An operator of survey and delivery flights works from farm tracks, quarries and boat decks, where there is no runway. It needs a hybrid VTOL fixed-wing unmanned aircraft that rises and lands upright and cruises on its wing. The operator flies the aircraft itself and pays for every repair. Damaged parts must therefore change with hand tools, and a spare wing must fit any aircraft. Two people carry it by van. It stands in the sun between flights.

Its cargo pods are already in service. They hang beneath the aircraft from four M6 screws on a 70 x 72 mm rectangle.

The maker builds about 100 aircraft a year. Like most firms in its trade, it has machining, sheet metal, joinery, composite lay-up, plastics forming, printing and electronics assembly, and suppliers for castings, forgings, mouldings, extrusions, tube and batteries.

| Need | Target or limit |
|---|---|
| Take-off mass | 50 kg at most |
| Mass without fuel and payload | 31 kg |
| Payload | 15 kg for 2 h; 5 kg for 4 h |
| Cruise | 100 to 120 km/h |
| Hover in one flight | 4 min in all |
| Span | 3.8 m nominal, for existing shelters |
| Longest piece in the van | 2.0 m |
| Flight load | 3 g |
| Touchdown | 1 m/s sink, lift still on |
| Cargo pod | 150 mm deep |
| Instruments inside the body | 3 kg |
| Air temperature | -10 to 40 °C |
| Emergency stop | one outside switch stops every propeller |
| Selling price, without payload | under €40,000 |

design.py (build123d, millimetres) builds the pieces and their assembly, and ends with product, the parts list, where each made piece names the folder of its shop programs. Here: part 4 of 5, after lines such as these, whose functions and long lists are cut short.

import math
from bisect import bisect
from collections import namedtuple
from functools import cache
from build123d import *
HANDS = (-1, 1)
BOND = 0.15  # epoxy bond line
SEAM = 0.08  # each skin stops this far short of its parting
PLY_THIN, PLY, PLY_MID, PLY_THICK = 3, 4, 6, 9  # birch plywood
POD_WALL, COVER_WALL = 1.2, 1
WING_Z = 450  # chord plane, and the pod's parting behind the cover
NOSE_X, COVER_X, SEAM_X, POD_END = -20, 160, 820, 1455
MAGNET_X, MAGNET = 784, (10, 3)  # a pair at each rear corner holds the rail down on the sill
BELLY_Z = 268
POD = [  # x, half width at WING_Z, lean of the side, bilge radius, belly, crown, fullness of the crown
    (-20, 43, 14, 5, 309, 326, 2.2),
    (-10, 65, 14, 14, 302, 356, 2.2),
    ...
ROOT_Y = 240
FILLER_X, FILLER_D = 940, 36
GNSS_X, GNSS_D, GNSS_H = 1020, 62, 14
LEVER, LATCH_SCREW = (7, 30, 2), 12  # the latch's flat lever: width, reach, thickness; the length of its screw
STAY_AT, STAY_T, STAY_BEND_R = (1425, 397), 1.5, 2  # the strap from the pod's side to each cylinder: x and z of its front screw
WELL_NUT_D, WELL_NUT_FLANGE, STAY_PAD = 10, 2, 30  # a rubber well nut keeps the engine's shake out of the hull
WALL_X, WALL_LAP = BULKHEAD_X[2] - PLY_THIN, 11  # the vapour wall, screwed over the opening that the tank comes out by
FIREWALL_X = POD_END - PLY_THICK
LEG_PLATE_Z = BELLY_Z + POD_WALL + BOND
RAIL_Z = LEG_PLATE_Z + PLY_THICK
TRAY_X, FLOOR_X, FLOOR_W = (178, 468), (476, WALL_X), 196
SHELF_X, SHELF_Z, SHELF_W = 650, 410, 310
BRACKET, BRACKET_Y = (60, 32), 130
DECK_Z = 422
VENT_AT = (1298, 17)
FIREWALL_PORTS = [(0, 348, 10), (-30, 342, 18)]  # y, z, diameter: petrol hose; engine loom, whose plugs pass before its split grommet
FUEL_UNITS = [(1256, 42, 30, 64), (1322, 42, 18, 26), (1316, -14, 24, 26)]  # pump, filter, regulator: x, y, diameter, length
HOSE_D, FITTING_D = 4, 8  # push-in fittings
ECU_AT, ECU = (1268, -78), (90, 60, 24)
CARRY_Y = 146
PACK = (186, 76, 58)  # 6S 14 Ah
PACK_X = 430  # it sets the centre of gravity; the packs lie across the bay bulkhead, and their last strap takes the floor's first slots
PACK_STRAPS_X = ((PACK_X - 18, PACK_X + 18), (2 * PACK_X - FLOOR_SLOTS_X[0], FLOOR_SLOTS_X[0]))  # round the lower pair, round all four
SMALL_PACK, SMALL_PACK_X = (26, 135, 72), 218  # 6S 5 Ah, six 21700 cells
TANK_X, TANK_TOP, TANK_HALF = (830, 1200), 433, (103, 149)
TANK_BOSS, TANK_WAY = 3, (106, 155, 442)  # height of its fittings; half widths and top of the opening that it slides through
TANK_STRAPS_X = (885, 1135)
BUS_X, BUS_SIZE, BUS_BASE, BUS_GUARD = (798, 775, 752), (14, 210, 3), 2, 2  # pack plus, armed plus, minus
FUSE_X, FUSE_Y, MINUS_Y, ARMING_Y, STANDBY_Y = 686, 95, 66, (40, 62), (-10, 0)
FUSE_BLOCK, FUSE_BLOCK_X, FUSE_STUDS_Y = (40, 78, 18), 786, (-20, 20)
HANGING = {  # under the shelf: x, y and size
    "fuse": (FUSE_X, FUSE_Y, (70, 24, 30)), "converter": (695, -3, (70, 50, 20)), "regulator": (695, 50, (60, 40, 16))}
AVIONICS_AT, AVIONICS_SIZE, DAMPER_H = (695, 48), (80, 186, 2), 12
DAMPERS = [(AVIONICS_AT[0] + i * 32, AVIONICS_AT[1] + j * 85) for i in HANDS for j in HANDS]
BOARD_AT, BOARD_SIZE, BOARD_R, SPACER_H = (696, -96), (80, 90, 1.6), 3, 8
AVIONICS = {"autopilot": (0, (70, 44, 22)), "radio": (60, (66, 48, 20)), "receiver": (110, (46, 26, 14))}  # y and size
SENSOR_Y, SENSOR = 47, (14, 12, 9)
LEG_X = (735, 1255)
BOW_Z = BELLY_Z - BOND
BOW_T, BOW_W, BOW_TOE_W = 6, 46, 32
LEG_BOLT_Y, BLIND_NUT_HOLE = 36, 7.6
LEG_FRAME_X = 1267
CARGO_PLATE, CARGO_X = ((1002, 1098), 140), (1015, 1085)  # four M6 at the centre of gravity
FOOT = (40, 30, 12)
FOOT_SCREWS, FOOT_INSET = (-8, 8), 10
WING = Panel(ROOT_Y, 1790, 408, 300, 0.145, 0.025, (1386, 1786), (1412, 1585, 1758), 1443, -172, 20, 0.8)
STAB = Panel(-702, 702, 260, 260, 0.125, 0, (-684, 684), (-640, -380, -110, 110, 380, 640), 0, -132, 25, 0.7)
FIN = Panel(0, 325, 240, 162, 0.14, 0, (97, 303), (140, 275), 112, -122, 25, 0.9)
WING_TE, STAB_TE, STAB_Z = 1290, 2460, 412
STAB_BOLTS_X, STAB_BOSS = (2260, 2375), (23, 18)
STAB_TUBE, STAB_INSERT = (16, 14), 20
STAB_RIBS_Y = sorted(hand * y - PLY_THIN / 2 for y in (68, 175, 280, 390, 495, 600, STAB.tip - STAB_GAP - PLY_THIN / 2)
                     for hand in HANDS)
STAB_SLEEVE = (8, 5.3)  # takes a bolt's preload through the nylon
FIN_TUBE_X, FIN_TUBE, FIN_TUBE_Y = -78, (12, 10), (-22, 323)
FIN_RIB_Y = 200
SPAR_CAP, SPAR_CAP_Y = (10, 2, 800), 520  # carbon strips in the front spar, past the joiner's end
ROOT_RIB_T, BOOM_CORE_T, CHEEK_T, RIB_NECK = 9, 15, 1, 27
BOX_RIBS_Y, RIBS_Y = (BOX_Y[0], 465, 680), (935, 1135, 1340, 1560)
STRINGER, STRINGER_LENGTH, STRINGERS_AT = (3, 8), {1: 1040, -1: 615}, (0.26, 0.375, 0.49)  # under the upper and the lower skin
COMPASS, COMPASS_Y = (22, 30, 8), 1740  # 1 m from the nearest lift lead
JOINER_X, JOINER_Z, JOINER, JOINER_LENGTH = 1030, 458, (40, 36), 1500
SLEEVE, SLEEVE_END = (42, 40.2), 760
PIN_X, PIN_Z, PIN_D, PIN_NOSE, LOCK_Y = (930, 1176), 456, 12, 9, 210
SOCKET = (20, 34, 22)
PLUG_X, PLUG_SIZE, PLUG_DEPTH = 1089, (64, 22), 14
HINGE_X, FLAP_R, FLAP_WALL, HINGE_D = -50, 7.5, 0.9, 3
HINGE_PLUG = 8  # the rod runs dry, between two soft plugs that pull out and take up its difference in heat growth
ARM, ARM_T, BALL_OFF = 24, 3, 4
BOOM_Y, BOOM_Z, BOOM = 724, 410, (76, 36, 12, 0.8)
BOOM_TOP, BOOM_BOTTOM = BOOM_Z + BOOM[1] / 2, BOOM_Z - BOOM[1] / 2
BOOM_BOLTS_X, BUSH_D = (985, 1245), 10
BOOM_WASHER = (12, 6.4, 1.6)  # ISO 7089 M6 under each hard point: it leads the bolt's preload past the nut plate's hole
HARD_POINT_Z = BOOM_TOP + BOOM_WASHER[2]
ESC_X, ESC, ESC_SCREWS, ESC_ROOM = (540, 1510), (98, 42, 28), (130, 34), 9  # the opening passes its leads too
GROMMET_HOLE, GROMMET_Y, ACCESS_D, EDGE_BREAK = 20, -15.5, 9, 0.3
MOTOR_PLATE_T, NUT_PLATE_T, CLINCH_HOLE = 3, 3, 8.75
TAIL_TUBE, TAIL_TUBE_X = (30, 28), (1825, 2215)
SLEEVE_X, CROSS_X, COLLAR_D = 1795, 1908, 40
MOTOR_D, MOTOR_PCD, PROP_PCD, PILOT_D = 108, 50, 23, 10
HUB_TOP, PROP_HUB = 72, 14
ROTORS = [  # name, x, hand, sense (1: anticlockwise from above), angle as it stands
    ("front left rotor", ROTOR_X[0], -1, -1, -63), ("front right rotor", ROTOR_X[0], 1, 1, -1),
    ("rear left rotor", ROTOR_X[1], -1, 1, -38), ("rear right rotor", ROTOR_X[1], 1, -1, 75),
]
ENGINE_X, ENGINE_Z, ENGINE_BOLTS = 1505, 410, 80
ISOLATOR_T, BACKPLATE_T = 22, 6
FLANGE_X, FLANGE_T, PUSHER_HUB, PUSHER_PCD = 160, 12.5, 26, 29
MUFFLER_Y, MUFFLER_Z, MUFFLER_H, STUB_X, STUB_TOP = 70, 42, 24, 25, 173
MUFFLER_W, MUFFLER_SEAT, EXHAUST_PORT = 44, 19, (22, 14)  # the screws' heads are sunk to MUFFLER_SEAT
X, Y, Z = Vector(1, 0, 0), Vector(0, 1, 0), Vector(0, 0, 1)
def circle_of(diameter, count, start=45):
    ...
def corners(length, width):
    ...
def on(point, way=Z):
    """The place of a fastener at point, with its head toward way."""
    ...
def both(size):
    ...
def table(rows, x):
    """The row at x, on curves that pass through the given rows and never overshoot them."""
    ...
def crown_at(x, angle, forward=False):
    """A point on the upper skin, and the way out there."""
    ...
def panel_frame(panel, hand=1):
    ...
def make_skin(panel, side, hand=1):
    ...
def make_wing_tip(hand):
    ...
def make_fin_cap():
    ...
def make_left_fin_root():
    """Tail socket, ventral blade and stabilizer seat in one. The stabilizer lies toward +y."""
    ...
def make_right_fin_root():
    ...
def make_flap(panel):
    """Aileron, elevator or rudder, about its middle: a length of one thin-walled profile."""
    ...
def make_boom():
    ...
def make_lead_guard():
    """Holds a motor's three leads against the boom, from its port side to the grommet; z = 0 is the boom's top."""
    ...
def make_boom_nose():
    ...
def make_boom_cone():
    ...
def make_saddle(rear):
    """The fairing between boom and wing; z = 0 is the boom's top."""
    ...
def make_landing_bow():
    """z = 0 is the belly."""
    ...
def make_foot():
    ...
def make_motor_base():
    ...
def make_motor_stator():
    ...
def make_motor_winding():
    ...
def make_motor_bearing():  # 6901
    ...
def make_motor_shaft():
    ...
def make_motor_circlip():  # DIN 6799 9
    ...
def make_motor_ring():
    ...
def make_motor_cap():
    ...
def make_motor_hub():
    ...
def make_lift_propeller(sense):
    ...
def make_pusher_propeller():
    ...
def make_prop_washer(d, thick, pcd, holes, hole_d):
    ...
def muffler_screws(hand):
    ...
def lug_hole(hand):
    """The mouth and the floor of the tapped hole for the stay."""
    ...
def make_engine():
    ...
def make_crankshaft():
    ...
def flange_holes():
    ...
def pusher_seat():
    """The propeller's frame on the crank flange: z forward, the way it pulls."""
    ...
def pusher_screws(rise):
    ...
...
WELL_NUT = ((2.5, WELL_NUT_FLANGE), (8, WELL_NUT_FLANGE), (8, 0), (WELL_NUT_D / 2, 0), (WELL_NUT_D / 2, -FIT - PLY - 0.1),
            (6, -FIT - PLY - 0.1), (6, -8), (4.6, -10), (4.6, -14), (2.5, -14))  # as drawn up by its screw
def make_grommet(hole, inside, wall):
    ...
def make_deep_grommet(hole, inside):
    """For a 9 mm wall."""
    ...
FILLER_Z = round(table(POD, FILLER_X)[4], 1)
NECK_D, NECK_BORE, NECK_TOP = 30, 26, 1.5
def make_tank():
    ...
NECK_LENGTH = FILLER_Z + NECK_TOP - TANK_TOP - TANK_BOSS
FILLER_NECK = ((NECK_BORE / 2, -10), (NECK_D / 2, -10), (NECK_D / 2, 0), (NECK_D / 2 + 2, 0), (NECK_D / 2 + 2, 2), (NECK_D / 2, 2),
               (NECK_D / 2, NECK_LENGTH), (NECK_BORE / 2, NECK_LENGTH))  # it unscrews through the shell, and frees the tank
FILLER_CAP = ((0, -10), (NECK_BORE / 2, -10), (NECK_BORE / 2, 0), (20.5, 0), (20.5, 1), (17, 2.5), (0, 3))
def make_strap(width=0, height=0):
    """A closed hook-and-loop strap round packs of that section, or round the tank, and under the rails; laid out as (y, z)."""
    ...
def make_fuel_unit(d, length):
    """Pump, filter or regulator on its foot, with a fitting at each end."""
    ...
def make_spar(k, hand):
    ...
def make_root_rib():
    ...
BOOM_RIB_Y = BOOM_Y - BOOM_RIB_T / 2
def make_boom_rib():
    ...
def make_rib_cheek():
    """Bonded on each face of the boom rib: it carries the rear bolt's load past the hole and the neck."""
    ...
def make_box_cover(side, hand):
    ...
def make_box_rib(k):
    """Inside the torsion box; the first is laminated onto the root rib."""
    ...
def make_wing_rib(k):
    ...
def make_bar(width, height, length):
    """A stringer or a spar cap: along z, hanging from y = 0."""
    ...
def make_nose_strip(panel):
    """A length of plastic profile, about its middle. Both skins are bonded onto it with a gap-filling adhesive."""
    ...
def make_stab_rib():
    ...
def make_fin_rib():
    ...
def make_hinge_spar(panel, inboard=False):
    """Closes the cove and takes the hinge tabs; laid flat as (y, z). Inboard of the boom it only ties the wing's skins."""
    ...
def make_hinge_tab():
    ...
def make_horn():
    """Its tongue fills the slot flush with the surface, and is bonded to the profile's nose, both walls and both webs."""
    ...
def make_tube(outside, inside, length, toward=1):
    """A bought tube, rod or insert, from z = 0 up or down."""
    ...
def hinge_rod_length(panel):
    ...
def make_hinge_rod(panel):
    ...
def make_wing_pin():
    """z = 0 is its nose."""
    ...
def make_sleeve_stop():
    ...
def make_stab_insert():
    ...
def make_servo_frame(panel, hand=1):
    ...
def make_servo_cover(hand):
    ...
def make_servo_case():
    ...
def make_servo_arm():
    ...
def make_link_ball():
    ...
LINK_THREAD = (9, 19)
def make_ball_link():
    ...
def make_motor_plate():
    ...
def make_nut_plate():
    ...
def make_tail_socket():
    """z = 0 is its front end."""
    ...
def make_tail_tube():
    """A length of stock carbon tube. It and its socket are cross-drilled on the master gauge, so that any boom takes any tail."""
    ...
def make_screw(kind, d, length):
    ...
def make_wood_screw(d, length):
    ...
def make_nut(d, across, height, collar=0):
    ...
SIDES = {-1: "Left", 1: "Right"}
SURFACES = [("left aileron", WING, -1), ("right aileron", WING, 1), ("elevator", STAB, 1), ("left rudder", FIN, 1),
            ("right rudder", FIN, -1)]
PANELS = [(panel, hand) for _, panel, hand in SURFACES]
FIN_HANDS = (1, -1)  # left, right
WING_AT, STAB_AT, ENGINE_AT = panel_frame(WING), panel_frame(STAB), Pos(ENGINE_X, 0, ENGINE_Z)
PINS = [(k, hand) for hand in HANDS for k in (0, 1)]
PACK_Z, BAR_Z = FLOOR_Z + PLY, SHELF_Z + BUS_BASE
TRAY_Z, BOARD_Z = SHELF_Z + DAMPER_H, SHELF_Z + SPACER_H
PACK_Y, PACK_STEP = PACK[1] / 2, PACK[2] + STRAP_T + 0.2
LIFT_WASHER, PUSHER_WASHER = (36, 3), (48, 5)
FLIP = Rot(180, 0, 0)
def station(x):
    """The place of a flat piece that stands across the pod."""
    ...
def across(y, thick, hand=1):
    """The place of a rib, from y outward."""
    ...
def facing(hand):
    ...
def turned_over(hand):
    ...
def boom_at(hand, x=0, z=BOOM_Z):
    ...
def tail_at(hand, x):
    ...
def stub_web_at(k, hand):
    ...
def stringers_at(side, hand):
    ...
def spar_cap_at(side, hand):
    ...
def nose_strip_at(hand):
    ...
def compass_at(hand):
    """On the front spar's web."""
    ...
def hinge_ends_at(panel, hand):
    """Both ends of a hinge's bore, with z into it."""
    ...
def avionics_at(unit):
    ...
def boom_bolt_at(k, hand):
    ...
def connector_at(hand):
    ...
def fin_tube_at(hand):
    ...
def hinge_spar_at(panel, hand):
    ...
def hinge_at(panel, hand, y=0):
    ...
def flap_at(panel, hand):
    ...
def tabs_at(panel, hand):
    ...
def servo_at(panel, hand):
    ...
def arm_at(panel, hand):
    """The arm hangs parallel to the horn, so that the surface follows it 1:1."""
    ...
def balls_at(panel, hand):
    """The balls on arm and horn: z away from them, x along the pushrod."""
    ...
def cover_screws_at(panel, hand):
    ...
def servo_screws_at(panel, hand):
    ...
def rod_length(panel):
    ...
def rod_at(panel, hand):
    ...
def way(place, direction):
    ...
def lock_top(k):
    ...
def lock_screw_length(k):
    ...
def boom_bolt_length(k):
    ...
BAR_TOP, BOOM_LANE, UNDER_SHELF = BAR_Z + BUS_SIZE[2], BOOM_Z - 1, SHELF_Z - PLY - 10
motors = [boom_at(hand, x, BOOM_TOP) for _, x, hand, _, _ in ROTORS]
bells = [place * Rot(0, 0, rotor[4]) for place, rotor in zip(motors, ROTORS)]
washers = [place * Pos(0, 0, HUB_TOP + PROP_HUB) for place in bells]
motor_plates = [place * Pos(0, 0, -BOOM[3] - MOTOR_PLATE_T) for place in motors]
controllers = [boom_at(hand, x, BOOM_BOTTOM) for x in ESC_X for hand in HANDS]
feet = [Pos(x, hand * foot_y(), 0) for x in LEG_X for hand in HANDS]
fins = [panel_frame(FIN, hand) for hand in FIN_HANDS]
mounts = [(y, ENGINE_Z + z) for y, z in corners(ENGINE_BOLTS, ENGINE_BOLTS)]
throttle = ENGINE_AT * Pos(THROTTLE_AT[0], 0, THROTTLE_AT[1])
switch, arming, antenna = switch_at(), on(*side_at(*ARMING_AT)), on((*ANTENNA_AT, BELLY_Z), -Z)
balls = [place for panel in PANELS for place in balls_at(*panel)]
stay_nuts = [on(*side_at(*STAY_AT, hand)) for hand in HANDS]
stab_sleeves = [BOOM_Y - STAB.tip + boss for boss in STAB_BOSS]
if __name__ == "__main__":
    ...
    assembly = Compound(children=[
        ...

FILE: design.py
        *[Pos(*at, PACK_Z) * make_wood_screw(3, 12) for at in floor_screws(TRAY_X) + floor_screws(FLOOR_X)],  # Floor screw

        Pos(0, 0, LEG_PLATE_Z) * make_leg_plate(0),  # Front leg plate-1
        Pos(0, 0, LEG_PLATE_Z) * make_leg_plate(1),  # Rear leg plate-1
        station(LEG_FRAME_X) * make_leg_frame(),  # Leg frame-1
        *[Pos(x, hand * LEG_BOLT_Y, RAIL_Z) * make_panel_part(*BLIND_NUT) for x in LEG_X for hand in HANDS],  # Leg nut
        Pos(0, 0, LEG_PLATE_Z) * make_cargo_plate(),  # Cargo plate-1
        station(CARGO_PLATE[0][0] - PLY_MID) * make_cargo_frame(),  # Cargo frame-1
        *[Pos(x, hand * LEG_BOLT_Y, RAIL_Z) * make_panel_part(*BLIND_NUT) for x in CARGO_X for hand in HANDS],  # Cargo nut
        *[on((x, hand * LEG_BOLT_Y, BELLY_Z), -Z) * make_screw("ISO7380", 6, 12) for x in CARGO_X for hand in HANDS],  # Cargo screw
        *[Pos(x, 0, BOW_Z) * make_landing_bow() for x in LEG_X],  # Landing bow
        *[on((x, hand * LEG_BOLT_Y, BOW_Z - BOW_T), -Z) * make_screw("ISO7380", 6, 20) for x in LEG_X for hand in HANDS],  # Leg bolt
        *[place * make_foot() for place in feet],  # Foot
        *[place * Pos(x, 0, FOOT[2] + BOW_T) * make_screw("ISO7380", 4, 16) for place in feet for x in FOOT_SCREWS],  # Foot screw
        *[place * Pos(x, 0, FOOT[2] - 3) * FLIP * make_nut(4, 7, 3.2, 1.8) for place in feet for x in FOOT_SCREWS],  # Foot nut

        *[across(CARRY_Y, PLY, hand) * make_carry_plate() for hand in HANDS],  # Carry plate
        *[Pos(0, 0, WING_Z) * across(ROOT_Y - PLY_MID, PLY_MID, hand) * make_stub_rib() for hand in HANDS],  # Stub rib
        *[stub_web_at(k, hand) * make_stub_web() for k, hand in PINS],  # Stub web
        *[Pos(PIN_X[k], hand * (ROOT_Y - PLY_MID), PIN_Z) * facing(hand) * make_pin_socket() for k, hand in PINS],  # Pin socket
        *[Pos(PIN_X[0], hand * LOCK_Y, PIN_Z + SOCKET[2] / 2) * make_lock_bush(0) for hand in HANDS],  # Front lock bush
        *[Pos(PIN_X[1], hand * LOCK_Y, PIN_Z + SOCKET[2] / 2) * make_lock_bush(1) for hand in HANDS],  # Rear lock bush
        *[Pos(PIN_X[0], hand * LOCK_Y, lock_top(0)) * make_screw("ISO7380", 5, lock_screw_length(0)) for hand in HANDS],  # Front lock screw
        *[Pos(PIN_X[1], hand * LOCK_Y, lock_top(1)) * make_screw("ISO7380", 5, lock_screw_length(1)) for hand in HANDS],  # Rear lock screw
        on((JOINER_X, SEAM - ROOT_Y, JOINER_Z), Y) * make_tube(*SLEEVE, 2 * (ROOT_Y - SEAM)),  # Centre sleeve-1
        on((JOINER_X, -JOINER_LENGTH / 2, JOINER_Z), Y) * make_tube(*JOINER, JOINER_LENGTH),  # Joiner-1
        *[Pos(PLUG_X, hand * ROOT_Y, JOINER_Z) * facing(-hand) * make_root_connector(False) for hand in HANDS],  # Root socket

        *[Pos(PACK_X, hand * PACK_Y, PACK_Z + level * PACK_STEP) * make_lift_pack() for level in (0, 1) for hand in HANDS],  # Lift pack
        *[station(x) * make_strap(2 * PACK[1], PACK[2]) for x in PACK_STRAPS_X[0]],  # Lower strap
        *[station(x) * make_strap(2 * PACK[1], PACK_STEP + PACK[2]) for x in PACK_STRAPS_X[1]],  # Upper strap
        Pos(SMALL_PACK_X, 0, PACK_Z) * make_small_pack(),  # Avionics pack-1
        station(SMALL_PACK_X) * make_strap(*SMALL_PACK[1:]),  # Small strap-1
        Pos(0, 0, SHELF_Z - PLY) * make_shelf(),  # Shelf-1
        *[Pos(WALL_X, 0, SHELF_Z) * across(BRACKET_Y, PLY, hand) * make_shelf_bracket() for hand in HANDS],  # Shelf bracket
        *[Pos(0, 0, SHELF_Z - PLY - PLY * (hand > 0)) * turned_over(hand) * make_shelf_ledge() for hand in HANDS],  # Shelf ledge
        *[Pos(*at, SHELF_Z) * make_screw("ISO7380", 3, 12) for at in ledge_screws()],  # Ledge screw
        *[Pos(*at, SHELF_Z - 2 * PLY) * make_panel_part(*ANCHOR_NUT) for at in ledge_screws()],  # Ledge nut
        Pos(0, 0, SHELF_Z) * make_bus_plate(False),  # Bus base-1
        Pos(BUS_X[0], 0, BAR_Z) * make_bus_bar(0),  # Plus bar-1
        Pos(BUS_X[1], 0, BAR_Z) * make_bus_bar(1),  # Armed bar-1
        Pos(BUS_X[2], 0, BAR_Z) * make_bus_bar(2),  # Minus bar-1
        Pos(0, 0, BAR_TOP) * make_bus_plate(True),  # Bus guard-1
        *[Pos(*at, BAR_TOP + BUS_GUARD) * make_screw("ISO7380", 4, 20) for at in bus_screws()],  # Bus screw
        *[Pos(*at, SHELF_Z - PLY) * FLIP * make_nut(4, 7, 3.2, 1.8) for at in bus_screws()],  # Bus nut
        *[Pos(FUSE_X, hand * FUSE_Y, SHELF_Z - PLY) * make_hanging_unit("fuse") for hand in HANDS],  # Fuse holder
        Pos(*HANGING["converter"][:2], SHELF_Z - PLY) * make_hanging_unit("converter"),  # Standby converter-1
        Pos(*HANGING["regulator"][:2], SHELF_Z - PLY) * make_hanging_unit("regulator"),  # Servo regulator-1
        *[Pos(*at, SHELF_Z) * make_screw("ISO7380", 3, 8) for at in hanging_screws()],  # Fuse screw
        Pos(BUS_X[1], 0, BAR_TOP) * make_fuse_block(),  # Rotor fuse block-1
        *[Pos(*at, BAR_Z) * FLIP * make_screw("ISO7380", 5, 10) for at in fuse_studs()],  # Terminal screw

        Pos(BUS_X[1], SENSOR_Y, BAR_TOP) * make_case(*SENSOR, 2),  # Current sensor-1
        *[Pos(*at, SHELF_Z) * make_panel_part(*DAMPER) for at in DAMPERS],  # Damper
        *[Pos(*at, SHELF_Z) * make_nut(3, 5.5, SPACER_H) for at in board_screws()],  # Spacer
        *[Pos(*at, SHELF_Z - PLY) * FLIP * make_screw("ISO7380", 3, 8) for at in DAMPERS + board_screws()],  # Shelf screw
        Pos(0, 0, TRAY_Z) * make_avionics_tray(),  # Avionics tray-1
        *[Pos(*at, TRAY_Z + AVIONICS_SIZE[2]) * make_screw("ISO7380", 3, 6) for at in DAMPERS],  # Tray screw
        avionics_at("autopilot") * make_case(*AVIONICS["autopilot"][1]),  # Autopilot-1
        avionics_at("radio") * make_case(*AVIONICS["radio"][1]),  # Data radio-1
        avionics_at("receiver") * make_case(*AVIONICS["receiver"][1]),  # Receiver-1
        Pos(*BOARD_AT, BOARD_Z) * make_power_board(),  # Power board-1
        *[Pos(*at, BOARD_Z + BOARD_SIZE[2]) * make_screw("ISO7380", 3, 5) for at in board_screws()],  # Board screw
        on(*crown_at(GNSS_X, 90)) * Pos(0, 0, BOND) * make_gnss_antenna(),  # GNSS antenna-1
        antenna * make_panel_part(*LINK_ANTENNA),  # Link antenna-1
        switch * make_panel_part(*IGNITION_SWITCH),  # Ignition switch-1
        *[place * Pos(0, 0, -POD_WALL) * FLIP * make_nut(12, 15, 3) for place in (antenna, switch)],  # Panel nut
        arming * make_panel_part(*ARMING_SOCKET),  # Arming socket-1
        arming * make_panel_part(*ARMING_PLUG),  # Arming plug-1
        arming * Pos(0, 0, -POD_WALL - 0.05) * FLIP * make_nut(24, 29, 4),  # Socket nut-1

        Pos() * make_tank(),  # Tank-1
        Pos(FILLER_X, 0, TANK_TOP + TANK_BOSS) * make_panel_part(*FILLER_NECK),  # Filler neck-1
        Pos(FILLER_X, 0, FILLER_Z + NECK_TOP) * make_panel_part(*FILLER_CAP),  # Filler cap-1
        Pos(FILLER_X, 0, FILLER_Z) * make_grommet(FILLER_D + 1, NECK_D - 1, POD_WALL + 0.5),  # Filler seal-1
        *[station(x) * make_strap() for x in TANK_STRAPS_X],  # Tank strap
        Pos(0, 0, DECK_Z - PLY) * make_engine_deck(),  # Engine deck-1
        Pos(*FUEL_UNITS[0][:2], DECK_Z) * make_fuel_unit(*FUEL_UNITS[0][2:]),  # Fuel pump-1
        Pos(*FUEL_UNITS[1][:2], DECK_Z) * make_fuel_unit(*FUEL_UNITS[1][2:]),  # Fuel filter-1
        Pos(*FUEL_UNITS[2][:2], DECK_Z) * make_fuel_unit(*FUEL_UNITS[2][2:]),  # Fuel regulator-1
        *[Pos(*at, DECK_Z + 2) * make_screw("ISO7380", 3, 10) for unit in FUEL_UNITS for at in fuel_screws(*unit)],  # Deck screw
        *[Pos(*at, DECK_Z - PLY) * make_panel_part(*ANCHOR_NUT) for unit in FUEL_UNITS for at in fuel_screws(*unit)],  # Deck nut
        Pos(*ECU_AT, DECK_Z) * make_case(*ECU),  # Engine control unit-1
        station(POD_END) * Pos(0, ENGINE_Z) * make_ignition_unit(),  # Ignition unit-1
        *[on((POD_END + 2, *at), X) * make_screw("ISO7380", 3, 16) for at in ignition_screws()],  # Ignition screw
        *[on((FIREWALL_X, *at), X) * make_panel_part(*ANCHOR_NUT) for at in ignition_screws()],  # Ignition nut
        on((*VENT_AT, table(POD, VENT_AT[0])[3]), -Z) * make_grommet(8, HOSE_D, POD_WALL),  # Vent grommet-1
        on((POD_END, *FIREWALL_PORTS[0][:2]), X) * make_deep_grommet(FIREWALL_PORTS[0][2], 5),  # Firewall grommet-1
        on((POD_END, *FIREWALL_PORTS[1][:2]), X) * make_deep_grommet(FIREWALL_PORTS[1][2], 6),  # Loom grommet-1
        *[on((FIREWALL_X, *at), -X) * make_panel_part(*BLIND_NUT) for at in mounts],  # Engine nut
        *[on((POD_END, *at), X) * make_panel_part(*ISOLATOR) for at in mounts],  # Isolator
        *[on((POD_END + ISOLATOR_T, *at), X) * make_standoff() for at in mounts],  # Standoff
        *[on((ENGINE_X + BACKPLATE_T, *at), X) * make_screw("ISO4762", 6, 40) for at in mounts],  # Engine bolt
        ENGINE_AT * make_engine(),  # Engine-1
        ENGINE_AT * make_crankshaft(),  # Crankshaft-1
        throttle * make_throttle_servo(),  # Throttle servo-1
        throttle * make_butterfly(),  # Butterfly-1
        *[plug_cap_at(hand) * make_plug_cap() for hand in HANDS],  # Plug cap
        ENGINE_AT * make_muffler(-1),  # Left muffler-1
        ENGINE_AT * make_muffler(1),  # Right muffler-1
        *[ENGINE_AT * Pos(*at, MUFFLER_Z + MUFFLER_SEAT) * make_screw("ISO4762", 5, 30) for at in muffler_screws(-1) + muffler_screws(1)],  # Muffler screw
        *[place * Pos(0, 0, -FIT - 0.1 - PLY) * make_stay_pad() for place in stay_nuts],  # Stay pad
        *[place * make_panel_part(*WELL_NUT) for place in stay_nuts],  # Well nut
        Pos() * make_engine_stay(-1),  # Left engine stay-1
        Pos() * make_engine_stay(1),  # Right engine stay-1
        *[place * Pos(0, 0, WELL_NUT_FLANGE + STAY_T) * make_screw("ISO7380", 5, 20) for place in stay_nuts],  # Stay screw
        *[ENGINE_AT * on(lug_hole(hand)[0], Y * hand) * Pos(0, 0, STAY_T) * make_screw("ISO7380", 5, 10) for hand in HANDS],  # Lug screw
        pusher_seat() * make_pusher_propeller(),  # Pusher propeller-1
        pusher_seat() * FLIP * Rot(0, 0, -90) * make_prop_washer(*PUSHER_WASHER, PUSHER_PCD, 6, 5.2),  # Pusher washer-1
        *[place * make_screw("ISO4762", 5, 40) for place in pusher_screws(PUSHER_HUB + PUSHER_WASHER[1])],  # Pusher screw

        WING_AT * make_skin(WING, 1, -1),  # Left upper wing skin-1
        WING_AT * make_skin(WING, -1, -1),  # Left lower wing skin-1
        WING_AT * make_skin(WING, 1, 1),  # Right upper wing skin-1
        WING_AT * make_skin(WING, -1, 1),  # Right lower wing skin-1
        WING_AT * make_wing_tip(-1),  # Left wing tip-1
        WING_AT * make_wing_tip(1),  # Right wing tip-1
        WING_AT * make_spar(0, -1),  # Left front spar-1
        WING_AT * make_spar(0, 1),  # Right front spar-1
        WING_AT * make_spar(1, -1),  # Left rear spar-1
        WING_AT * make_spar(1, 1),  # Right rear spar-1
        *[WING_AT * across(ROOT_Y, ROOT_RIB_T, hand) * make_root_rib() for hand in HANDS],  # Root rib
        *[spar_cap_at(side, hand) * make_bar(*SPAR_CAP) for hand in HANDS for side in HANDS],  # Spar cap
        WING_AT * make_box_cover(1, -1),  # Left upper box cover-1
        WING_AT * make_box_cover(-1, -1),  # Left lower box cover-1
        WING_AT * make_box_cover(1, 1),  # Right upper box cover-1
        WING_AT * make_box_cover(-1, 1),  # Right lower box cover-1
        *[WING_AT * across(BOOM_RIB_Y + CHEEK_T, BOOM_CORE_T, hand) * make_boom_rib() for hand in HANDS],  # Boom rib
        *[WING_AT * across(BOOM_RIB_Y + y, CHEEK_T, hand) * make_rib_cheek() for hand in HANDS for y in (0, CHEEK_T + BOOM_CORE_T)],  # Rib cheek
        *[WING_AT * across(BOX_RIBS_Y[0], PLY_MID, hand) * make_box_rib(0) for hand in HANDS],  # First bay rib
        *[WING_AT * across(BOX_RIBS_Y[1], PLY_MID, hand) * make_box_rib(1) for hand in HANDS],  # Second bay rib
        *[WING_AT * across(BOX_RIBS_Y[2], PLY_MID, hand) * make_box_rib(2) for hand in HANDS],  # Third bay rib
        *[WING_AT * across(RIBS_Y[0], PLY, hand) * make_wing_rib(0) for hand in HANDS],  # Inner rib
        *[WING_AT * across(RIBS_Y[1], PLY, hand) * make_wing_rib(1) for hand in HANDS],  # Middle rib
        *[WING_AT * across(RIBS_Y[2], PLY, hand) * make_wing_rib(2) for hand in HANDS],  # Outer rib
        *[WING_AT * across(RIBS_Y[3], PLY, hand) * make_wing_rib(3) for hand in HANDS],  # Tip rib
        *[place * make_bar(*STRINGER, STRINGER_LENGTH[1]) for hand in HANDS for place in stringers_at(1, hand)],  # Upper stringer
        *[place * make_bar(*STRINGER, STRINGER_LENGTH[-1]) for hand in HANDS for place in stringers_at(-1, hand)],  # Lower stringer
        *[nose_strip_at(hand) * make_nose_strip(WING) for hand in HANDS],  # Wing nose strip
        *[compass_at(hand) * make_case(*COMPASS) for hand in HANDS],  # Compass
        *[hinge_spar_at(WING, hand) * make_hinge_spar(WING, True) for hand in HANDS],  # Trailing web
        *[hinge_spar_at(WING, hand) * make_hinge_spar(WING) for hand in HANDS],  # Aileron spar
        *[on((JOINER_X, hand * ROOT_Y, JOINER_Z), Y * hand) * make_tube(*SLEEVE, SLEEVE_END - ROOT_Y) for hand in HANDS],  # Wing sleeve
        *[on((JOINER_X, hand * (JOINER_LENGTH / 2 + 0.2), JOINER_Z), Y * hand) * make_sleeve_stop() for hand in HANDS],  # Sleeve stop
        *[Location(Plane((PIN_X[k], hand * (LOCK_Y - PIN_NOSE), PIN_Z), X, Y * hand)) * make_wing_pin() for k, hand in PINS],  # Wing pin
        *[Pos(PLUG_X, hand * ROOT_Y, JOINER_Z) * facing(hand) * make_root_connector(True) for hand in HANDS],  # Root plug
        *[connector_at(hand) * make_boom_connector(True) for hand in HANDS],  # Boom plug
        *[boom_at(hand, BOOM_BOLTS_X[0], HARD_POINT_Z) * make_hard_point(0) for hand in HANDS],  # Front hard point
        *[boom_at(hand, BOOM_BOLTS_X[1], HARD_POINT_Z) * make_hard_point(1) for hand in HANDS],  # Rear hard point
        *[boom_bolt_at(0, hand) * make_screw("ISO4762", 6, boom_bolt_length(0)) for hand in HANDS],  # Front boom bolt
        *[boom_bolt_at(1, hand) * make_screw("ISO4762", 6, boom_bolt_length(1)) for hand in HANDS],  # Rear boom bolt

        *[boom_at(hand) * make_boom() for hand in HANDS],  # Boom
        *[boom_at(hand) * make_boom_nose() for hand in HANDS],  # Boom nose
        *[boom_at(hand) * make_boom_cone() for hand in HANDS],  # Boom cone
        *[connector_at(hand) * make_boom_connector(False) for hand in HANDS],  # Boom socket
        *[boom_at(hand, 0, BOOM_TOP) * make_saddle(0) for hand in HANDS],  # Front saddle
        *[boom_at(hand, 0, BOOM_TOP) * make_saddle(1) for hand in HANDS],  # Rear saddle
        *[boom_at(hand, BOOM_BOLTS_X[k], BOOM_TOP) * make_tube(*BOOM_WASHER) for k, hand in PINS],  # Boom washer
        *[boom_at(hand, BOOM_BOLTS_X[k], BOOM_TOP - BOOM[3] - NUT_PLATE_T) * make_nut_plate() for k, hand in PINS],  # Nut plate
        *[boom_at(hand, BOOM_BOLTS_X[k], BOOM_TOP - BOOM[3] - NUT_PLATE_T) * FLIP * make_panel_part(*CLINCH_NUT) for k, hand in PINS],  # Boom nut
        *[place * make_motor_plate() for place in motor_plates],  # Motor plate
        *[place * make_controller() for place in controllers],  # Controller
        *[place * Pos(*at, -2) * FLIP * make_screw("ISO7380", 3, 8) for place in controllers for at in corners(*ESC_SCREWS)],  # Controller screw
        *[place * Pos(*at, BOOM[3]) * FLIP * make_panel_part(*ANCHOR_NUT) for place in controllers for at in corners(*ESC_SCREWS)],  # Controller nut
        *[place * Pos(0, GROMMET_Y, -BOOM[1]) * FLIP * make_grommet(GROMMET_HOLE, 16, BOOM[3]) for place in motors],  # Boom grommet
        *[place * make_lead_guard() for place in motors],  # Lead guard
        *[place * make_motor_base() for place in motors],  # Motor base
        *[place * make_motor_stator() for place in motors],  # Motor stator
        *[place * make_motor_winding() for place in motors],  # Motor winding
        *[place * Pos(0, 0, z) * make_motor_bearing() for place in motors for z in (5, 27)],  # Motor bearing
        *[place * make_motor_shaft() for place in bells],  # Motor shaft
        *[place * make_motor_circlip() for place in bells],  # Motor circlip
        *[place * make_motor_ring() for place in bells],  # Magnet ring
        *[place * make_motor_cap() for place in bells],  # Bell cap
        *[place * make_motor_hub() for place in bells],  # Motor hub
        *[place * Pos(*at) * FLIP * make_screw("ISO4762", 4, 12) for place in motor_plates for at in circle_of(MOTOR_PCD, 4)],  # Motor screw
        *[bells[k] * Pos(0, 0, HUB_TOP) * make_lift_propeller(-1) for k in (0, 3)],  # Clockwise propeller
        *[bells[k] * Pos(0, 0, HUB_TOP) * make_lift_propeller(1) for k in (1, 2)],  # Anticlockwise propeller
        *[place * make_prop_washer(*LIFT_WASHER, PROP_PCD, 4, 4.2) for place in washers],  # Propeller washer
        *[place * Pos(*at, LIFT_WASHER[1]) * make_screw("ISO7380", 4, 25) for place in washers for at in circle_of(PROP_PCD, 4)],  # Propeller screw

        *[tail_at(hand, SLEEVE_X) * make_tail_socket() for hand in HANDS],  # Tail socket
        *[tail_at(hand, TAIL_TUBE_X[0]) * make_tail_connector(False) for hand in HANDS],  # Tail receptacle
        *[tail_at(hand, TAIL_TUBE_X[0]) * make_tail_connector(True) for hand in HANDS],  # Tail plug
        *[tail_at(hand, TAIL_TUBE_X[0]) * make_tail_tube() for hand in HANDS],  # Tail tube
        *[boom_at(hand, CROSS_X, BOOM_Z - COLLAR_D / 2) * FLIP * make_screw("ISO7380", 4, 40) for hand in HANDS],  # Cross screw
        boom_at(-1, 0, 0) * make_left_fin_root(),  # Left fin root-1
        boom_at(1, 0, 0) * make_right_fin_root(),  # Right fin root-1
        fins[0] * make_skin(FIN, 1, 1),  # Left outer fin skin-1
        fins[0] * make_skin(FIN, -1, 1),  # Left inner fin skin-1
        fins[1] * make_skin(FIN, 1, -1),  # Right outer fin skin-1
        fins[1] * make_skin(FIN, -1, -1),  # Right inner fin skin-1
        *[fin * turned_over(hand) * make_fin_cap() for fin, hand in zip(fins, FIN_HANDS)],  # Fin cap
        *[fin * across(FIN_RIB_Y, PLY, hand) * make_fin_rib() for fin, hand in zip(fins, FIN_HANDS)],  # Fin rib
        *[fin_tube_at(hand) * make_tube(*FIN_TUBE, FIN_TUBE_Y[1] - FIN_TUBE_Y[0]) for hand in FIN_HANDS],  # Fin tube
        *[hinge_spar_at(FIN, hand) * make_hinge_spar(FIN) for hand in FIN_HANDS],  # Rudder spar
        STAB_AT * make_skin(STAB, 1),  # Upper stabilizer skin-1
        STAB_AT * make_skin(STAB, -1),  # Lower stabilizer skin-1
        *[STAB_AT * across(y, PLY_THIN) * make_stab_rib() for y in STAB_RIBS_Y],  # Stabilizer rib
        STAB_AT * Pos(-STAB.root_chord, 0) * make_nose_strip(STAB),  # Stabilizer nose strip-1
        *[on((x, STAB.root, STAB_Z), Y) * make_tube(*STAB_TUBE, STAB.tip - STAB.root) for x in STAB_BOLTS_X],  # Stabilizer tube
        *[on((STAB_BOLTS_X[k], hand * (STAB.tip - STAB_INSERT), STAB_Z), Y * hand) * make_stab_insert() for k, hand in PINS],  # Stabilizer insert
        *[on((STAB_BOLTS_X[0], hand * STAB.tip, STAB_Z), Y * hand) * make_tube(*STAB_SLEEVE, stab_sleeves[0]) for hand in HANDS],  # Front bolt sleeve
        *[on((STAB_BOLTS_X[1], hand * STAB.tip, STAB_Z), Y * hand) * make_tube(*STAB_SLEEVE, stab_sleeves[1]) for hand in HANDS],  # Rear bolt sleeve
        *[on((STAB_BOLTS_X[k], hand * (BOOM_Y + STAB_BOSS[k]), STAB_Z), Y * hand) * make_screw("ISO7380", 5, 55) for k, hand in PINS],  # Stabilizer bolt
        hinge_spar_at(STAB, 1) * make_hinge_spar(STAB),  # Elevator spar-1

        *[flap_at(WING, hand) * make_flap(WING) for hand in HANDS],  # Aileron
        flap_at(STAB, 1) * make_flap(STAB),  # Elevator-1
        *[flap_at(FIN, hand) * make_flap(FIN) for hand in FIN_HANDS],  # Rudder
        *[hinge_ends_at(WING, hand)[0] * Pos(0, 0, HINGE_PLUG) * make_hinge_rod(WING) for hand in HANDS],  # Aileron rod
        hinge_ends_at(STAB, 1)[0] * Pos(0, 0, HINGE_PLUG) * make_hinge_rod(STAB),  # Elevator rod-1
        *[hinge_ends_at(FIN, hand)[0] * Pos(0, 0, HINGE_PLUG) * make_hinge_rod(FIN) for hand in FIN_HANDS],  # Rudder rod
        *[place * make_tube(HINGE_D + 0.2, 0, HINGE_PLUG) for panel in PANELS for place in hinge_ends_at(*panel)],  # Hinge plug
        *[place * make_hinge_tab() for panel in PANELS for place in tabs_at(*panel)],  # Hinge tab
        *[hinge_at(panel, hand) * across(panel.horn - ARM_T / 2, ARM_T, hand) * make_horn() for panel, hand in PANELS],  # Horn
        WING_AT * make_servo_frame(WING, -1),  # Left aileron frame-1
        WING_AT * make_servo_frame(WING, 1),  # Right aileron frame-1
        STAB_AT * make_servo_frame(STAB, 1),  # Elevator frame-1
        fins[0] * make_servo_frame(FIN, 1),  # Left rudder frame-1
        fins[1] * make_servo_frame(FIN, -1),  # Right rudder frame-1
        *[servo_at(panel, hand) * make_servo_cover(hand) for panel, hand in PANELS if hand < 0],  # Left-hand servo cover
        *[servo_at(panel, hand) * make_servo_cover(hand) for panel, hand in PANELS if hand > 0],  # Right-hand servo cover
        *[place * make_screw("TAPPING", 2.2, 9.5) for panel in PANELS for place in cover_screws_at(*panel)],  # Cover screw
        *[servo_at(panel, hand) * turned_over(hand) * make_servo_case() for panel, hand in PANELS],  # Servo
        *[arm_at(panel, hand) * facing(hand) * make_servo_arm() for panel, hand in PANELS],  # Servo arm
        *[place * make_screw("TAPPING", 2.9, 9.5) for panel in PANELS for place in servo_screws_at(*panel)],  # Servo screw
        *[place * make_link_ball() for place in balls],  # Link ball
        *[place * make_ball_link() for place in balls],  # Ball link
        *[place * on((LINK_THREAD[1], 0, 0), X) * make_nut(3, 5.5, 2.4) for place in balls],  # Link nut
        *[place * Pos(0, 0, BALL_OFF) * make_screw("ISO7380", 3, 12) for place in balls],  # Link screw
        *[rod_at(WING, hand) * make_tube(3, 0, rod_length(WING), -1) for hand in HANDS],  # Aileron pushrod
        rod_at(STAB, 1) * make_tube(3, 0, rod_length(STAB), -1),  # Elevator pushrod-1
        *[rod_at(FIN, hand) * make_tube(3, 0, rod_length(FIN), -1) for hand in FIN_HANDS],  # Rudder pushrod
    ])

    def made_of(material, finish, *names):
        return {name: {"folder": name.lower().replace(" ", "_").replace("-", "_"), "material": material, "finish": finish}
                for name in names}

    def bought(what, grams, finish, material, *threads):
        return {"bought": what, "grams": grams, "finish": finish, "material": material, **({"threads": list(threads)} if threads else {})}

    def standard(size, *names):
        return {name: {"bought": size, "finish": "brass" if size.startswith("INSERT") else "zinc steel"} for name in names}

    def thread(d, start, end, male=False, pitch=None):
        return {"male": male, "d": d, "pitch": pitch or {3: 0.5, 4: 0.7, 5: 0.8, 6: 1}[d], "from": list(start), "to": list(end)}

    def each(name, count):
        return [f"{name}-{n + 1}" for n in range(count)]

    def nth(name, k, per=1):
        """The copies of a piece on the k-th of several like sub-assemblies."""
        return [f"{name}-{k * per + n + 1}" for n in range(per)]

    def joined(how, base, *others):
        return [[other, base, how] for other in others]

    def put(copies, direction=None, travel=40, **more):
        return {"put": [copies] if isinstance(copies, str) else copies,
                **({"from": [round(c, 4) for c in direction], "travel": travel} if direction else {}), **more}

    def group(name, *parts):
        return {"group": name, "steps": list(parts)}

    WHITE, ALUMINIUM, CARBON, CASE = "white paint", "aluminium 6061-T6", "#202124 plastic", "black plastic"
    MOTOR, ENGINE = "outrunner motor 9016, 160 rpm/V, 12S, 4.5 kW", "two-stroke twin engine 100 cm3, 7 kW, with injection and throttle servo"
    SERVO_UNIT, LINK, ARMING = "digital servo 40 x 20, 8.4 V, 1.7 N m", "ball link M3", "anti-spark arming connector 60 V 300 A, 500 A peak"
    pieces = {
        # Made in the shop
        **made_of("ASA", WHITE, "Hull", "Centre shell", "Nose cap", "Payload cover", "Rear hatch", "Upper stabilizer skin",
                  "Lower stabilizer skin", "Aileron", "Elevator", "Rudder",
                  *(f"{side} {skin} skin" for side in SIDES.values() for skin in ("upper wing", "lower wing", "outer fin", "inner fin"))),
        **made_of("ASA", "white plastic", "Wing nose strip", "Stabilizer nose strip"),
        **made_of("PA12", WHITE, "Air scoop", "Boom nose", "Boom cone", "Front saddle", "Rear saddle", "Fin cap",
                  "Left-hand servo cover", "Right-hand servo cover",
                  *(f"{side} {part}" for side in SIDES.values() for part in ("wing tip", "fin root"))),
        **made_of("PA12", "white plastic", "Cover tongue", "Elevator frame",
                  *(f"{side} {part}" for side in SIDES.values()
                    for part in ("keeper", "aileron frame", "rudder frame", "nose seam strip", "rear seam strip"))),
        **made_of("PA12", "#2b2c30 paint", "Cowl ring"),
        **made_of("PA12", "black paint", "Lead guard"),
        **made_of(ALUMINIUM, "#74777b paint", "Latch plate"),
        **made_of("aluminium 5052-H32", "#8b8d90 paint", "Left engine stay", "Right engine stay"),
        **made_of("plywood", "plywood", "Nose bulkhead", "Bay bulkhead", "Front tank bulkhead", "Rear tank bulkhead", "Firewall", "Sill",
                  "Battery tray", "Payload floor", "Front leg plate", "Rear leg plate", "Leg frame", "Cargo plate", "Carry plate",
                  "Stub rib", "Stub web", "Shelf", "Shelf bracket", "Shelf ledge", "Vapour wall", "Cargo frame",
                  "Cover rail", "Cover lip", "Middle cover hoop", "Rear cover hoop", "Stay pad",
                  "Engine deck", "Root rib", "Boom rib", "First bay rib", "Second bay rib", "Inner rib", "Middle rib",
                  "Outer rib", "Third bay rib", "Tip rib", "Trailing web", "Sleeve stop",
                  "Aileron spar", "Elevator spar", "Rudder spar", "Fin rib", "Stabilizer rib"),
        **made_of("spruce", "spruce", "Rail", "Upper stringer", "Lower stringer"),
        **made_of("phenolic laminate", "#6b4a2b plastic", "Bus base", "Bus guard", "Avionics tray", "Hinge tab"),
        **made_of("copper", "copper", "Plus bar", "Armed bar", "Minus bar"),
        **made_of(ALUMINIUM, "aluminium", *(f"{side} {part}" for side in SIDES.values()
                                            for part in ("front spar", "rear spar", "upper box cover", "lower box cover"))),
        **made_of(ALUMINIUM, WHITE, "Boom"),
        **made_of("aluminium 7075-T6", "black paint", "Landing bow"),
        **made_of("aluminium 7075-T6", "aluminium", "Wing pin", "Rib cheek"),
        **made_of(ALUMINIUM, "aluminium", "Pin socket", "Front lock bush", "Rear lock bush", "Front hard point", "Rear hard point",
                  "Standoff", "Tail socket", "Stabilizer insert", "Horn", "Propeller washer", "Pusher washer"),
        **made_of("aluminium 5052-H32", "aluminium", "Nut plate", "Motor plate"),
        **made_of("rubber", "black rubber", "Foot"),
        **made_of("FR4", "green plastic", "Power board"),

        # Bought units
        **{name: bought(MOTOR, *more) for name, *more in (
            ("Motor base", 70, "black paint", ALUMINIUM, *(thread(4, (*at, 0), (*at, 8)) for at in circle_of(MOTOR_PCD, 4))),
            ("Motor stator", 215, "steel", "electrical steel M270-35A"),
            ("Motor winding", 115, "copper", "copper"), ("Motor bearing", 9, "steel", "bearing steel 100Cr6"),
            ("Motor shaft", 35, "steel", "steel C45"),
            ("Motor circlip", 1, "blackened steel", "spring steel"), ("Magnet ring", 150, "black paint", "mild steel S235"),
            ("Bell cap", 50, "copper", ALUMINIUM),
            ("Motor hub", 45, "black paint", ALUMINIUM,
             *(thread(4, (*at, HUB_TOP), (*at, HUB_TOP - 11)) for at in circle_of(PROP_PCD, 4))))},
        "Clockwise propeller": bought("carbon propeller 30 x 9.2, clockwise", 95, "#45474c plastic", "carbon fibre"),
        "Anticlockwise propeller": bought("carbon propeller 30 x 9.2, anticlockwise", 95, "#45474c plastic", "carbon fibre"),
        "Controller": bought("brushless speed controller 12S 200 A with opto-isolated input", 279, "black paint", ALUMINIUM),
        "Engine": bought(ENGINE, 1750, "aluminium", "aluminium A356",
                         *(thread(5, (*at, MUFFLER_Z), (*at, MUFFLER_Z - 13)) for hand in HANDS for at in muffler_screws(hand)),
                         *(thread(5, *lug_hole(hand)) for hand in HANDS)),
        "Crankshaft": bought(ENGINE, 620, "blackened steel", "alloy steel 42CrMo4",
                             *(thread(5, at, at - X * FLANGE_T) for at in flange_holes())),
        "Throttle servo": bought(ENGINE, 28, "black paint", ALUMINIUM), "Butterfly": bought(ENGINE, 14, "brass", "brass C360"),
        "Plug cap": bought(ENGINE, 35, "stainless steel", "stainless steel 304"),
        **{f"{side} muffler": bought(f"muffler for a 100 cm3 twin, {side.lower()}", 130, "aluminium", ALUMINIUM)
           for side in SIDES.values()},
        "Pusher propeller": bought("wooden pusher propeller 24 x 16", 165, "#cf7a2e paint", "beech"),
        "Isolator": bought("bonded silicone mount 25 x 22, M6 stud and M6 hole", 24, "black rubber", "silicone",
                           thread(6, (0, 0, 0), (0, 0, -10), True), thread(6, (0, 0, ISOLATOR_T), (0, 0, ISOLATOR_T - 7))),
        "Engine control unit": bought("engine control unit 12 V 10 W with CAN bus, crank pickup and head temperature inputs", 110,
                                      CASE, "PA6"),
        "Ignition unit": bought("twin ignition unit 12 V 8 W", 130, "aluminium", ALUMINIUM),
        "Tank": bought("fuel tank 12 L with clunk and float vent valve, for petrol", 620, "#e9e6da plastic", "HDPE",
                       thread(NECK_D, (FILLER_X, 0, TANK_TOP + TANK_BOSS), (FILLER_X, 0, TANK_TOP - 8), pitch=2)),
        "Filler neck": bought("filler neck M30 x 2 with FKM seal", 24, "white plastic", "acetal (POM)",
                              thread(NECK_D, (0, 0, 0), (0, 0, -10), True, 2),
                              thread(NECK_BORE, (0, 0, NECK_LENGTH), (0, 0, NECK_LENGTH - 14), pitch=2)),
        "Filler cap": bought("flush filler cap M26 x 2 with FKM seal", 14, "white plastic", "acetal (POM)",
                             thread(NECK_BORE, (0, 0, 0), (0, 0, -10), True, 2)),
        "Filler seal": bought("grommet 37 x 29", 3, "white rubber", "rubber NBR"),
        "Fuel filter": bought("petrol filter 10 micron", 16, "aluminium", ALUMINIUM),
        "Fuel pump": bought("petrol pump 12 V 15 W, 3 bar", 105, "aluminium", ALUMINIUM),
        "Fuel regulator": bought("petrol pressure regulator 3 bar", 32, "aluminium", ALUMINIUM),
        "Lift pack": bought("lithium polymer battery pack 6S 22.2 V 14 Ah 25C with protection and thermistor", 1700,
                            "#2f4f8f plastic", "lithium cells"),
        "Avionics pack": bought("lithium-ion battery pack 6S 21.6 V 5 Ah with protection and thermistor", 450,
                                "#2f4f8f plastic", "lithium cells"),
        **{name: {**bought("hook-and-loop strap 25 mm", grams, "black fabric", "fabric"), "flexible": True}
           for name, grams in (("Lower strap", 9), ("Upper strap", 12), ("Small strap", 8), ("Tank strap", 16))},
        **{name: bought(what, grams, finish, material, *(thread(3, (x, 0, 0), (x, 0, -6)) for x in both(HANGING[unit][2][0] - 18)))
           for name, unit, what, grams, finish, material in (
               ("Fuse holder", "fuse", "covered holder with bolt-down fuse 58 V 200 A", 48, CASE, "PA6"),
               ("Standby converter", "converter", "fused DC-DC converter, 36 to 60 V in, 21 V 8 A out", 95, "aluminium", ALUMINIUM),
               ("Servo regulator", "regulator", "dual servo regulator with changeover, 6S in, 8 V 2 x 15 A out", 65, "aluminium", ALUMINIUM))},
        "Rotor fuse block": bought("covered fuse block with four bolt-down fuses 58 V 100 A", 90, CASE, "PA6",
                                   *(thread(5, (0, y, 0), (0, y, 9)) for y in FUSE_STUDS_Y)),
        "Latch lever": bought("flat lever screw M4 x 12 with a nylon locking patch", 5, "stainless steel", "stainless steel 304",
                              thread(4, (0, 0, 0), (0, 0, -LATCH_SCREW), True)),
        "Well nut": bought("well nut M5, 10 x 16", 3, "black rubber", "rubber NBR", thread(5, (0, 0, -8), (0, 0, -14))),
        "Hinge plug": bought("ribbed silicone plug 3.2 x 8", 0.1, "white rubber", "silicone"),
        "Boom nut": bought("self-clinching nut M6", 2.6, "stainless steel", "stainless steel 304", thread(6, (0, 0, -1.4), (0, 0, 4.1))),
        **{f"{end} bolt sleeve": bought(f"anodised spacer 8 x 5.3 x {length}", round(length * 0.076, 1), "aluminium", ALUMINIUM)
           for end, length in zip(("Front", "Rear"), stab_sleeves)},
        "Bus screw": bought("nylon screw M4 x 20", 0.4, "white plastic", "PA6", thread(4, (0, 0, 0), (0, 0, -20), True)),
        "Cargo screw": bought("nylon blanking screw M6 x 12", 0.6, "white plastic", "PA6", thread(6, (0, 0, 0), (0, 0, -12), True)),
        "Bus nut": bought("nylon lock nut M4", 0.2, "white plastic", "PA6", thread(4, (0, 0, 0), (0, 0, 5))),
        "Arming socket": bought(ARMING, 26, CASE, "PA6", thread(24, (0, 0, 0), (0, 0, -14), True, 1.5)),
        "Arming plug": bought(ARMING, 20, "red plastic", "PA6"),
        "Socket nut": bought("panel nut M24 x 1.5", 1.3, CASE, "PA6", thread(24, (0, 0, 0), (0, 0, 4), pitch=1.5)),
        "Panel nut": bought("panel nut M12 x 1", 2, "brass", "brass C360", thread(12, (0, 0, 0), (0, 0, 3), pitch=1)),
        "Ignition switch": bought("latching two-pole stop switch 24 V 3 A", 9, "stainless steel", "stainless steel 304",
                                  thread(12, (0, 0, 0), (0, 0, -12), True, 1)),
        "Link antenna": bought("data link antenna 900 MHz", 22, "#3a3b3f plastic", "ABS", thread(12, (0, 0, 0), (0, 0, -17), True, 1)),
        "GNSS antenna": bought("GNSS receiver 5 V 1 W", 48, "#2b2c30 plastic", "ABS"),
        "Compass": bought("compass with CAN bus, 5 V 0.2 W", 8, CASE, "ABS"),
        "Autopilot": bought("autopilot with inertial sensors, barometer and air data, 5 V 3 W", 85, CASE, "ABS"),
        "Data radio": bought("data radio 900 MHz 30 km, 5 V 4 W", 75, "aluminium", ALUMINIUM),
        "Receiver": bought("control receiver 2.4 GHz, 5 V 0.5 W", 16, CASE, "ABS"),
        "Current sensor": bought("Hall current sensor 600 A, 5 V", 3, CASE, "PA6"),
        "Pitot fitting": bought("flush air fitting 4 x 12", 0.7, WHITE, "brass C360"),
        "Static fitting": bought("flush static port 4 x 12 with a bonding flange", 1.1, WHITE, ALUMINIUM),
        "Damper": bought("rubber damper 12 x 12, M3 both ends", 2, "black rubber", "rubber", thread(3, (0, 0, 0), (0, 0, 5)),
                         thread(3, (0, 0, DAMPER_H), (0, 0, DAMPER_H - 5))),
        "Spacer": bought("hexagon spacer M3 x 8", 1.3, "brass", "brass C360", thread(3, (0, 0, 0), (0, 0, SPACER_H))),
        "Root socket": bought("blind-mate socket with floating insert, 4 x 6 mm 120 A and 24 signal contacts", 52, CASE, "PA6"),
        "Root plug": bought("blind-mate plug, 4 x 6 mm 120 A and 24 signal contacts", 56, CASE, "PA6"),
        "Boom socket": bought("blind-mate socket with floating insert, 4 x 6 mm 120 A and 12 signal contacts", 44, CASE, "PA6"),
        "Boom plug": bought("angled blind-mate plug, 4 x 6 mm 120 A and 12 signal contacts", 54, CASE, "PA6"),
        "Tail receptacle": bought("blind-mate socket, 6 x 5 A", 11, CASE, "PA6"),
        "Tail plug": bought("blind-mate plug, 6 x 5 A", 14, CASE, "PA6"),
        "Boom grommet": bought("grommet 20 x 16", 1, "black rubber", "rubber EPDM"),
        "Wall grommet": bought("split grommet 16 x 12 for a 9 mm wall, sealed round its leads", 1.5, "black rubber", "rubber NBR"),
        "Loom grommet": bought("split grommet 18 x 6 for a 9 mm wall", 3, "black rubber", "rubber NBR"),
        "Vent grommet": bought("grommet 8 x 4", 0.3, "black rubber", "rubber NBR"),
        "Firewall grommet": bought("grommet 10 x 5 for a 9 mm wall", 1, "black rubber", "rubber NBR"),
        "Servo": bought(SERVO_UNIT, 56, "black paint", ALUMINIUM),
        "Servo arm": bought(SERVO_UNIT, 4, "aluminium", ALUMINIUM, thread(3, (0, ARM_T / 2, -ARM), (0, -ARM_T / 2, -ARM))),
        "Link ball": bought(LINK, 1.2, "brass", "brass C360"),
        "Ball link": bought(LINK, 0.6, CASE, "PA6", thread(3, (LINK_THREAD[1], 0, 0), (LINK_THREAD[0], 0, 0))),
        **{name: bought("blind nut M6", 4, "zinc steel", "mild steel S235", thread(6, (0, 0, -8), (0, 0, 1.5)))
           for name in ("Leg nut", "Cargo nut", "Engine nut")},
        **{name: bought("bonded self-locking anchor nut M3", 1.6, "stainless steel", "stainless steel 304",
                        thread(3, (0, 0, 0), (0, 0, -5)))
           for name in ("Hatch nut", "Deck nut", "Controller nut", "Wall nut", "Ledge nut", "Ignition nut")},
        "Joiner": bought("carbon tube 40 x 36 x 1500", 555, CARBON, "carbon fibre"),
        "Centre sleeve": bought("braided carbon sleeve 42 x 40.2 x 480", 86, CARBON, "carbon fibre"),
        "Wing sleeve": bought("braided carbon sleeve 42 x 40.2 x 520", 94, CARBON, "carbon fibre"),
        "Stabilizer tube": bought("carbon tube 16 x 14 x 1404", 103, CARBON, "carbon fibre"),
        "Tail tube": bought("carbon tube 30 x 28 x 390", 55, CARBON, "carbon fibre"),
        "Fin tube": bought("carbon tube 12 x 10 x 345", 18, CARBON, "carbon fibre"),
        "Spar cap": bought("pultruded carbon strip 10 x 2 x 800", 25, CARBON, "carbon fibre"),
        **{f"{name} rod": bought(f"carbon rod 3 x {hinge_rod_length(panel)}", round(hinge_rod_length(panel) * 0.011, 1),
                                 CARBON, "carbon fibre")
           for name, panel in (("Aileron", WING), ("Elevator", STAB), ("Rudder", FIN))},

        # Standard parts. Those that go into a plain metal thread get medium threadlocker, which no join names
        **standard(f"ROD M3x{rod_length(WING)}", "Aileron pushrod"), **standard(f"ROD M3x{rod_length(STAB)}", "Elevator pushrod"),
        **standard(f"ROD M3x{rod_length(FIN)}", "Rudder pushrod"),
        **standard(f"ISO7380 M5x{lock_screw_length(0)}", "Front lock screw"),
        **standard(f"ISO7380 M5x{lock_screw_length(1)}", "Rear lock screw"),
        **standard(f"ISO4762 M6x{boom_bolt_length(0)}", "Front boom bolt"),
        **standard(f"ISO4762 M6x{boom_bolt_length(1)}", "Rear boom bolt"),
        **standard("ISO7089 M6", "Boom washer"),
        **standard(f"MAGNET {MAGNET[0]}x{MAGNET[1]}", "Cover magnet", "Sill magnet"),
        "Stay screw": {"bought": "ISO7380 M5x20", "finish": "blackened steel"}, **standard("ISO7380 M5x10", "Lug screw"),
        **standard("INSERT M4x8", "Latch insert"), **standard("ISO10511 M4", "Foot nut"), **standard("ISO4032 M3", "Link nut"),
        **standard("ISO7380 M3x5", "Board screw"), **standard("ISO7380 M3x6", "Tray screw"),
        **standard("ISO7380 M3x8", "Hatch screw", "Shelf screw", "Fuse screw", "Controller screw"),
        **standard("ISO7380 M3x10", "Deck screw"), **standard("ISO7380 M3x12", "Link screw", "Ledge screw"),
        **standard("ISO7380 M3x16", "Wall screw", "Ignition screw"), **standard("ISO7380 M5x10", "Terminal screw"),
        **standard("ISO7380 M4x16", "Foot screw"),
        **standard("ISO7380 M4x25", "Propeller screw"), **standard("ISO7380 M4x40", "Cross screw"),
        **standard("ISO7380 M5x55", "Stabilizer bolt"), **standard("ISO7380 M6x20", "Leg bolt"), **standard("ISO4762 M4x12", "Motor screw"),
        **standard("ISO4762 M5x40", "Pusher screw"), **standard("ISO4762 M5x30", "Muffler screw"),
        **standard("ISO4762 M6x40", "Engine bolt"),
        **standard("TAPPING 2.2x9.5", "Cover screw"), **standard("TAPPING 2.9x9.5", "Servo screw"), **standard("WOOD 3x12", "Floor screw"),
    }

    bodies, joints, loops, drives, joins = {"airframe": ["Hull-1"]}, [], [], [], []

    def hinge(name, copies, at, axis, parent="airframe", **more):
        bodies[name] = copies
        joints.append({"name": name, "type": "hinge", "on": parent, "moves": name, "at": [round(c, 3) for c in at],
                       "axis": [round(c, 5) for c in axis], **more})

    # Four lift rotors, the pusher and its throttle
    lift_propellers = ["Clockwise propeller-1", "Anticlockwise propeller-1", "Anticlockwise propeller-2", "Clockwise propeller-2"]
    bell = lambda k: [f"{part}-{k + 1}" for part in ("Motor shaft", "Motor circlip", "Magnet ring", "Bell cap", "Motor hub")]
    for k, (name, *_) in enumerate(ROTORS):
        hinge(name, [*bell(k), lift_propellers[k], *nth("Propeller washer", k), *nth("Propeller screw", k, 4)], motors[k].position, Z)
        drives.append({"joint": name, "by": [f"Motor stator-{k + 1}", f"Magnet ring-{k + 1}"], "rated": 4.1,
                       "peak": 6.5, "speed": 5650 * 6})
    hinge("pusher", ["Crankshaft-1", "Pusher propeller-1", "Pusher washer-1", *each("Pusher screw", 6)], ENGINE_AT.position, X)
    hinge("throttle", ["Butterfly-1"], throttle.position, Y, range=[0, 75])
    drives += [{"joint": "pusher", "by": ["Engine-1", "Crankshaft-1"], "rated": 9, "peak": 10.6, "speed": 7500 * 6},
               {"joint": "throttle", "by": ["Throttle servo-1", "Butterfly-1"], "rated": 0.15, "peak": 0.4, "speed": 400}]

    # For each control surface: its copy's name, its spar, its servo's frame and cover, and the skin that carries them
    controls = [("Aileron-1", "Aileron spar-1", "Left aileron frame-1", "Left-hand servo cover-1", "Left lower wing skin-1"),
                ("Aileron-2", "Aileron spar-2", "Right aileron frame-1", "Right-hand servo cover-1", "Right lower wing skin-1"),
                ("Elevator-1", "Elevator spar-1", "Elevator frame-1", "Right-hand servo cover-2", "Lower stabilizer skin-1"),
                ("Rudder-1", "Rudder spar-1", "Left rudder frame-1", "Right-hand servo cover-3", "Left inner fin skin-1"),
                ("Rudder-2", "Rudder spar-2", "Right rudder frame-1", "Left-hand servo cover-2", "Right inner fin skin-1")]
    all_tabs, control_steps = iter(each("Hinge tab", sum(len(panel.tabs) for panel, _ in PANELS))), []
    for k, ((name, panel, hand), (flap, spar, servo_frame, cover, skin)) in enumerate(zip(SURFACES, controls)):
        rod, pushrod, tabs = flap.replace("-", " rod-"), flap.replace("-", " pushrod-"), [next(all_tabs) for _ in panel.tabs]
        horn, servo, arm = (f"{part}-{k + 1}" for part in ("Horn", "Servo", "Servo arm"))
        link_balls, links, nuts, screws = (nth(part, k, 2) for part in ("Link ball", "Ball link", "Link nut", "Link screw"))
        aft, span, inward = way(panel_frame(panel, hand), X), way(panel_frame(panel, hand), Y * hand), way(servo_at(panel, hand), Z)
        arm_ball, horn_ball = balls_at(panel, hand)
        plugs = nth("Hinge plug", k, 2)
        hinge(name, [flap, rod, *plugs, horn, link_balls[1], screws[1]], hinge_at(panel, hand, panel.horn).position, span * hand,
              range=[-panel.throw, panel.throw])
        hinge(f"{name} arm", [arm, link_balls[0], screws[0]], servo_at(panel, hand).position, span * hand)
        hinge(f"{name} pushrod", [pushrod, *links, *nuts], horn_ball.position, span * hand, name)
        loops.append({"between": [f"{name} pushrod", f"{name} arm"], "type": "ball", "at": [round(c, 3) for c in arm_ball.position],
                      "axis": [round(c, 5) for c in span]})
        drives.append({"joint": name, "by": [servo, arm], "rated": 0.6, "peak": 1.7, "speed": 400})
        joins += [*joined("glue", flap, horn), *joined("press", flap, *plugs), *joined("glue", spar, *tabs),
                  *joined("glue", skin, spar, servo_frame)]
        control_steps.append([
            group(f"{name} unit", put(flap), put(horn, -way(hinge_at(panel, hand), Z)), put(tabs, -aft),
                  put(rod, span, panel.flap[1] - panel.flap[0] + 10), put(plugs[0], -span, 10), put(plugs[1], span, 10)),
            put(f"@{name} unit", aft, 80),
            group(f"{name} servo", put(cover), put([servo, arm], inward, 50), put(nth("Servo screw", k, 4), span, 14)),
            put(f"@{name} servo", -inward, 60), put(nth("Cover screw", k, 4), -inward, 12),
            group(f"{name} link", put(pushrod),
                  *(put(part, -way(place, X), 20) for j, place in enumerate((arm_ball, horn_ball))
                    for part in (nuts[j], [links[j], link_balls[j]]))),
            put(f"@{name} link", span, 20), put(screws, span, 20)])

    # Each side: a wing with its boom, and a fin
    wing_steps, fin_steps = [], []
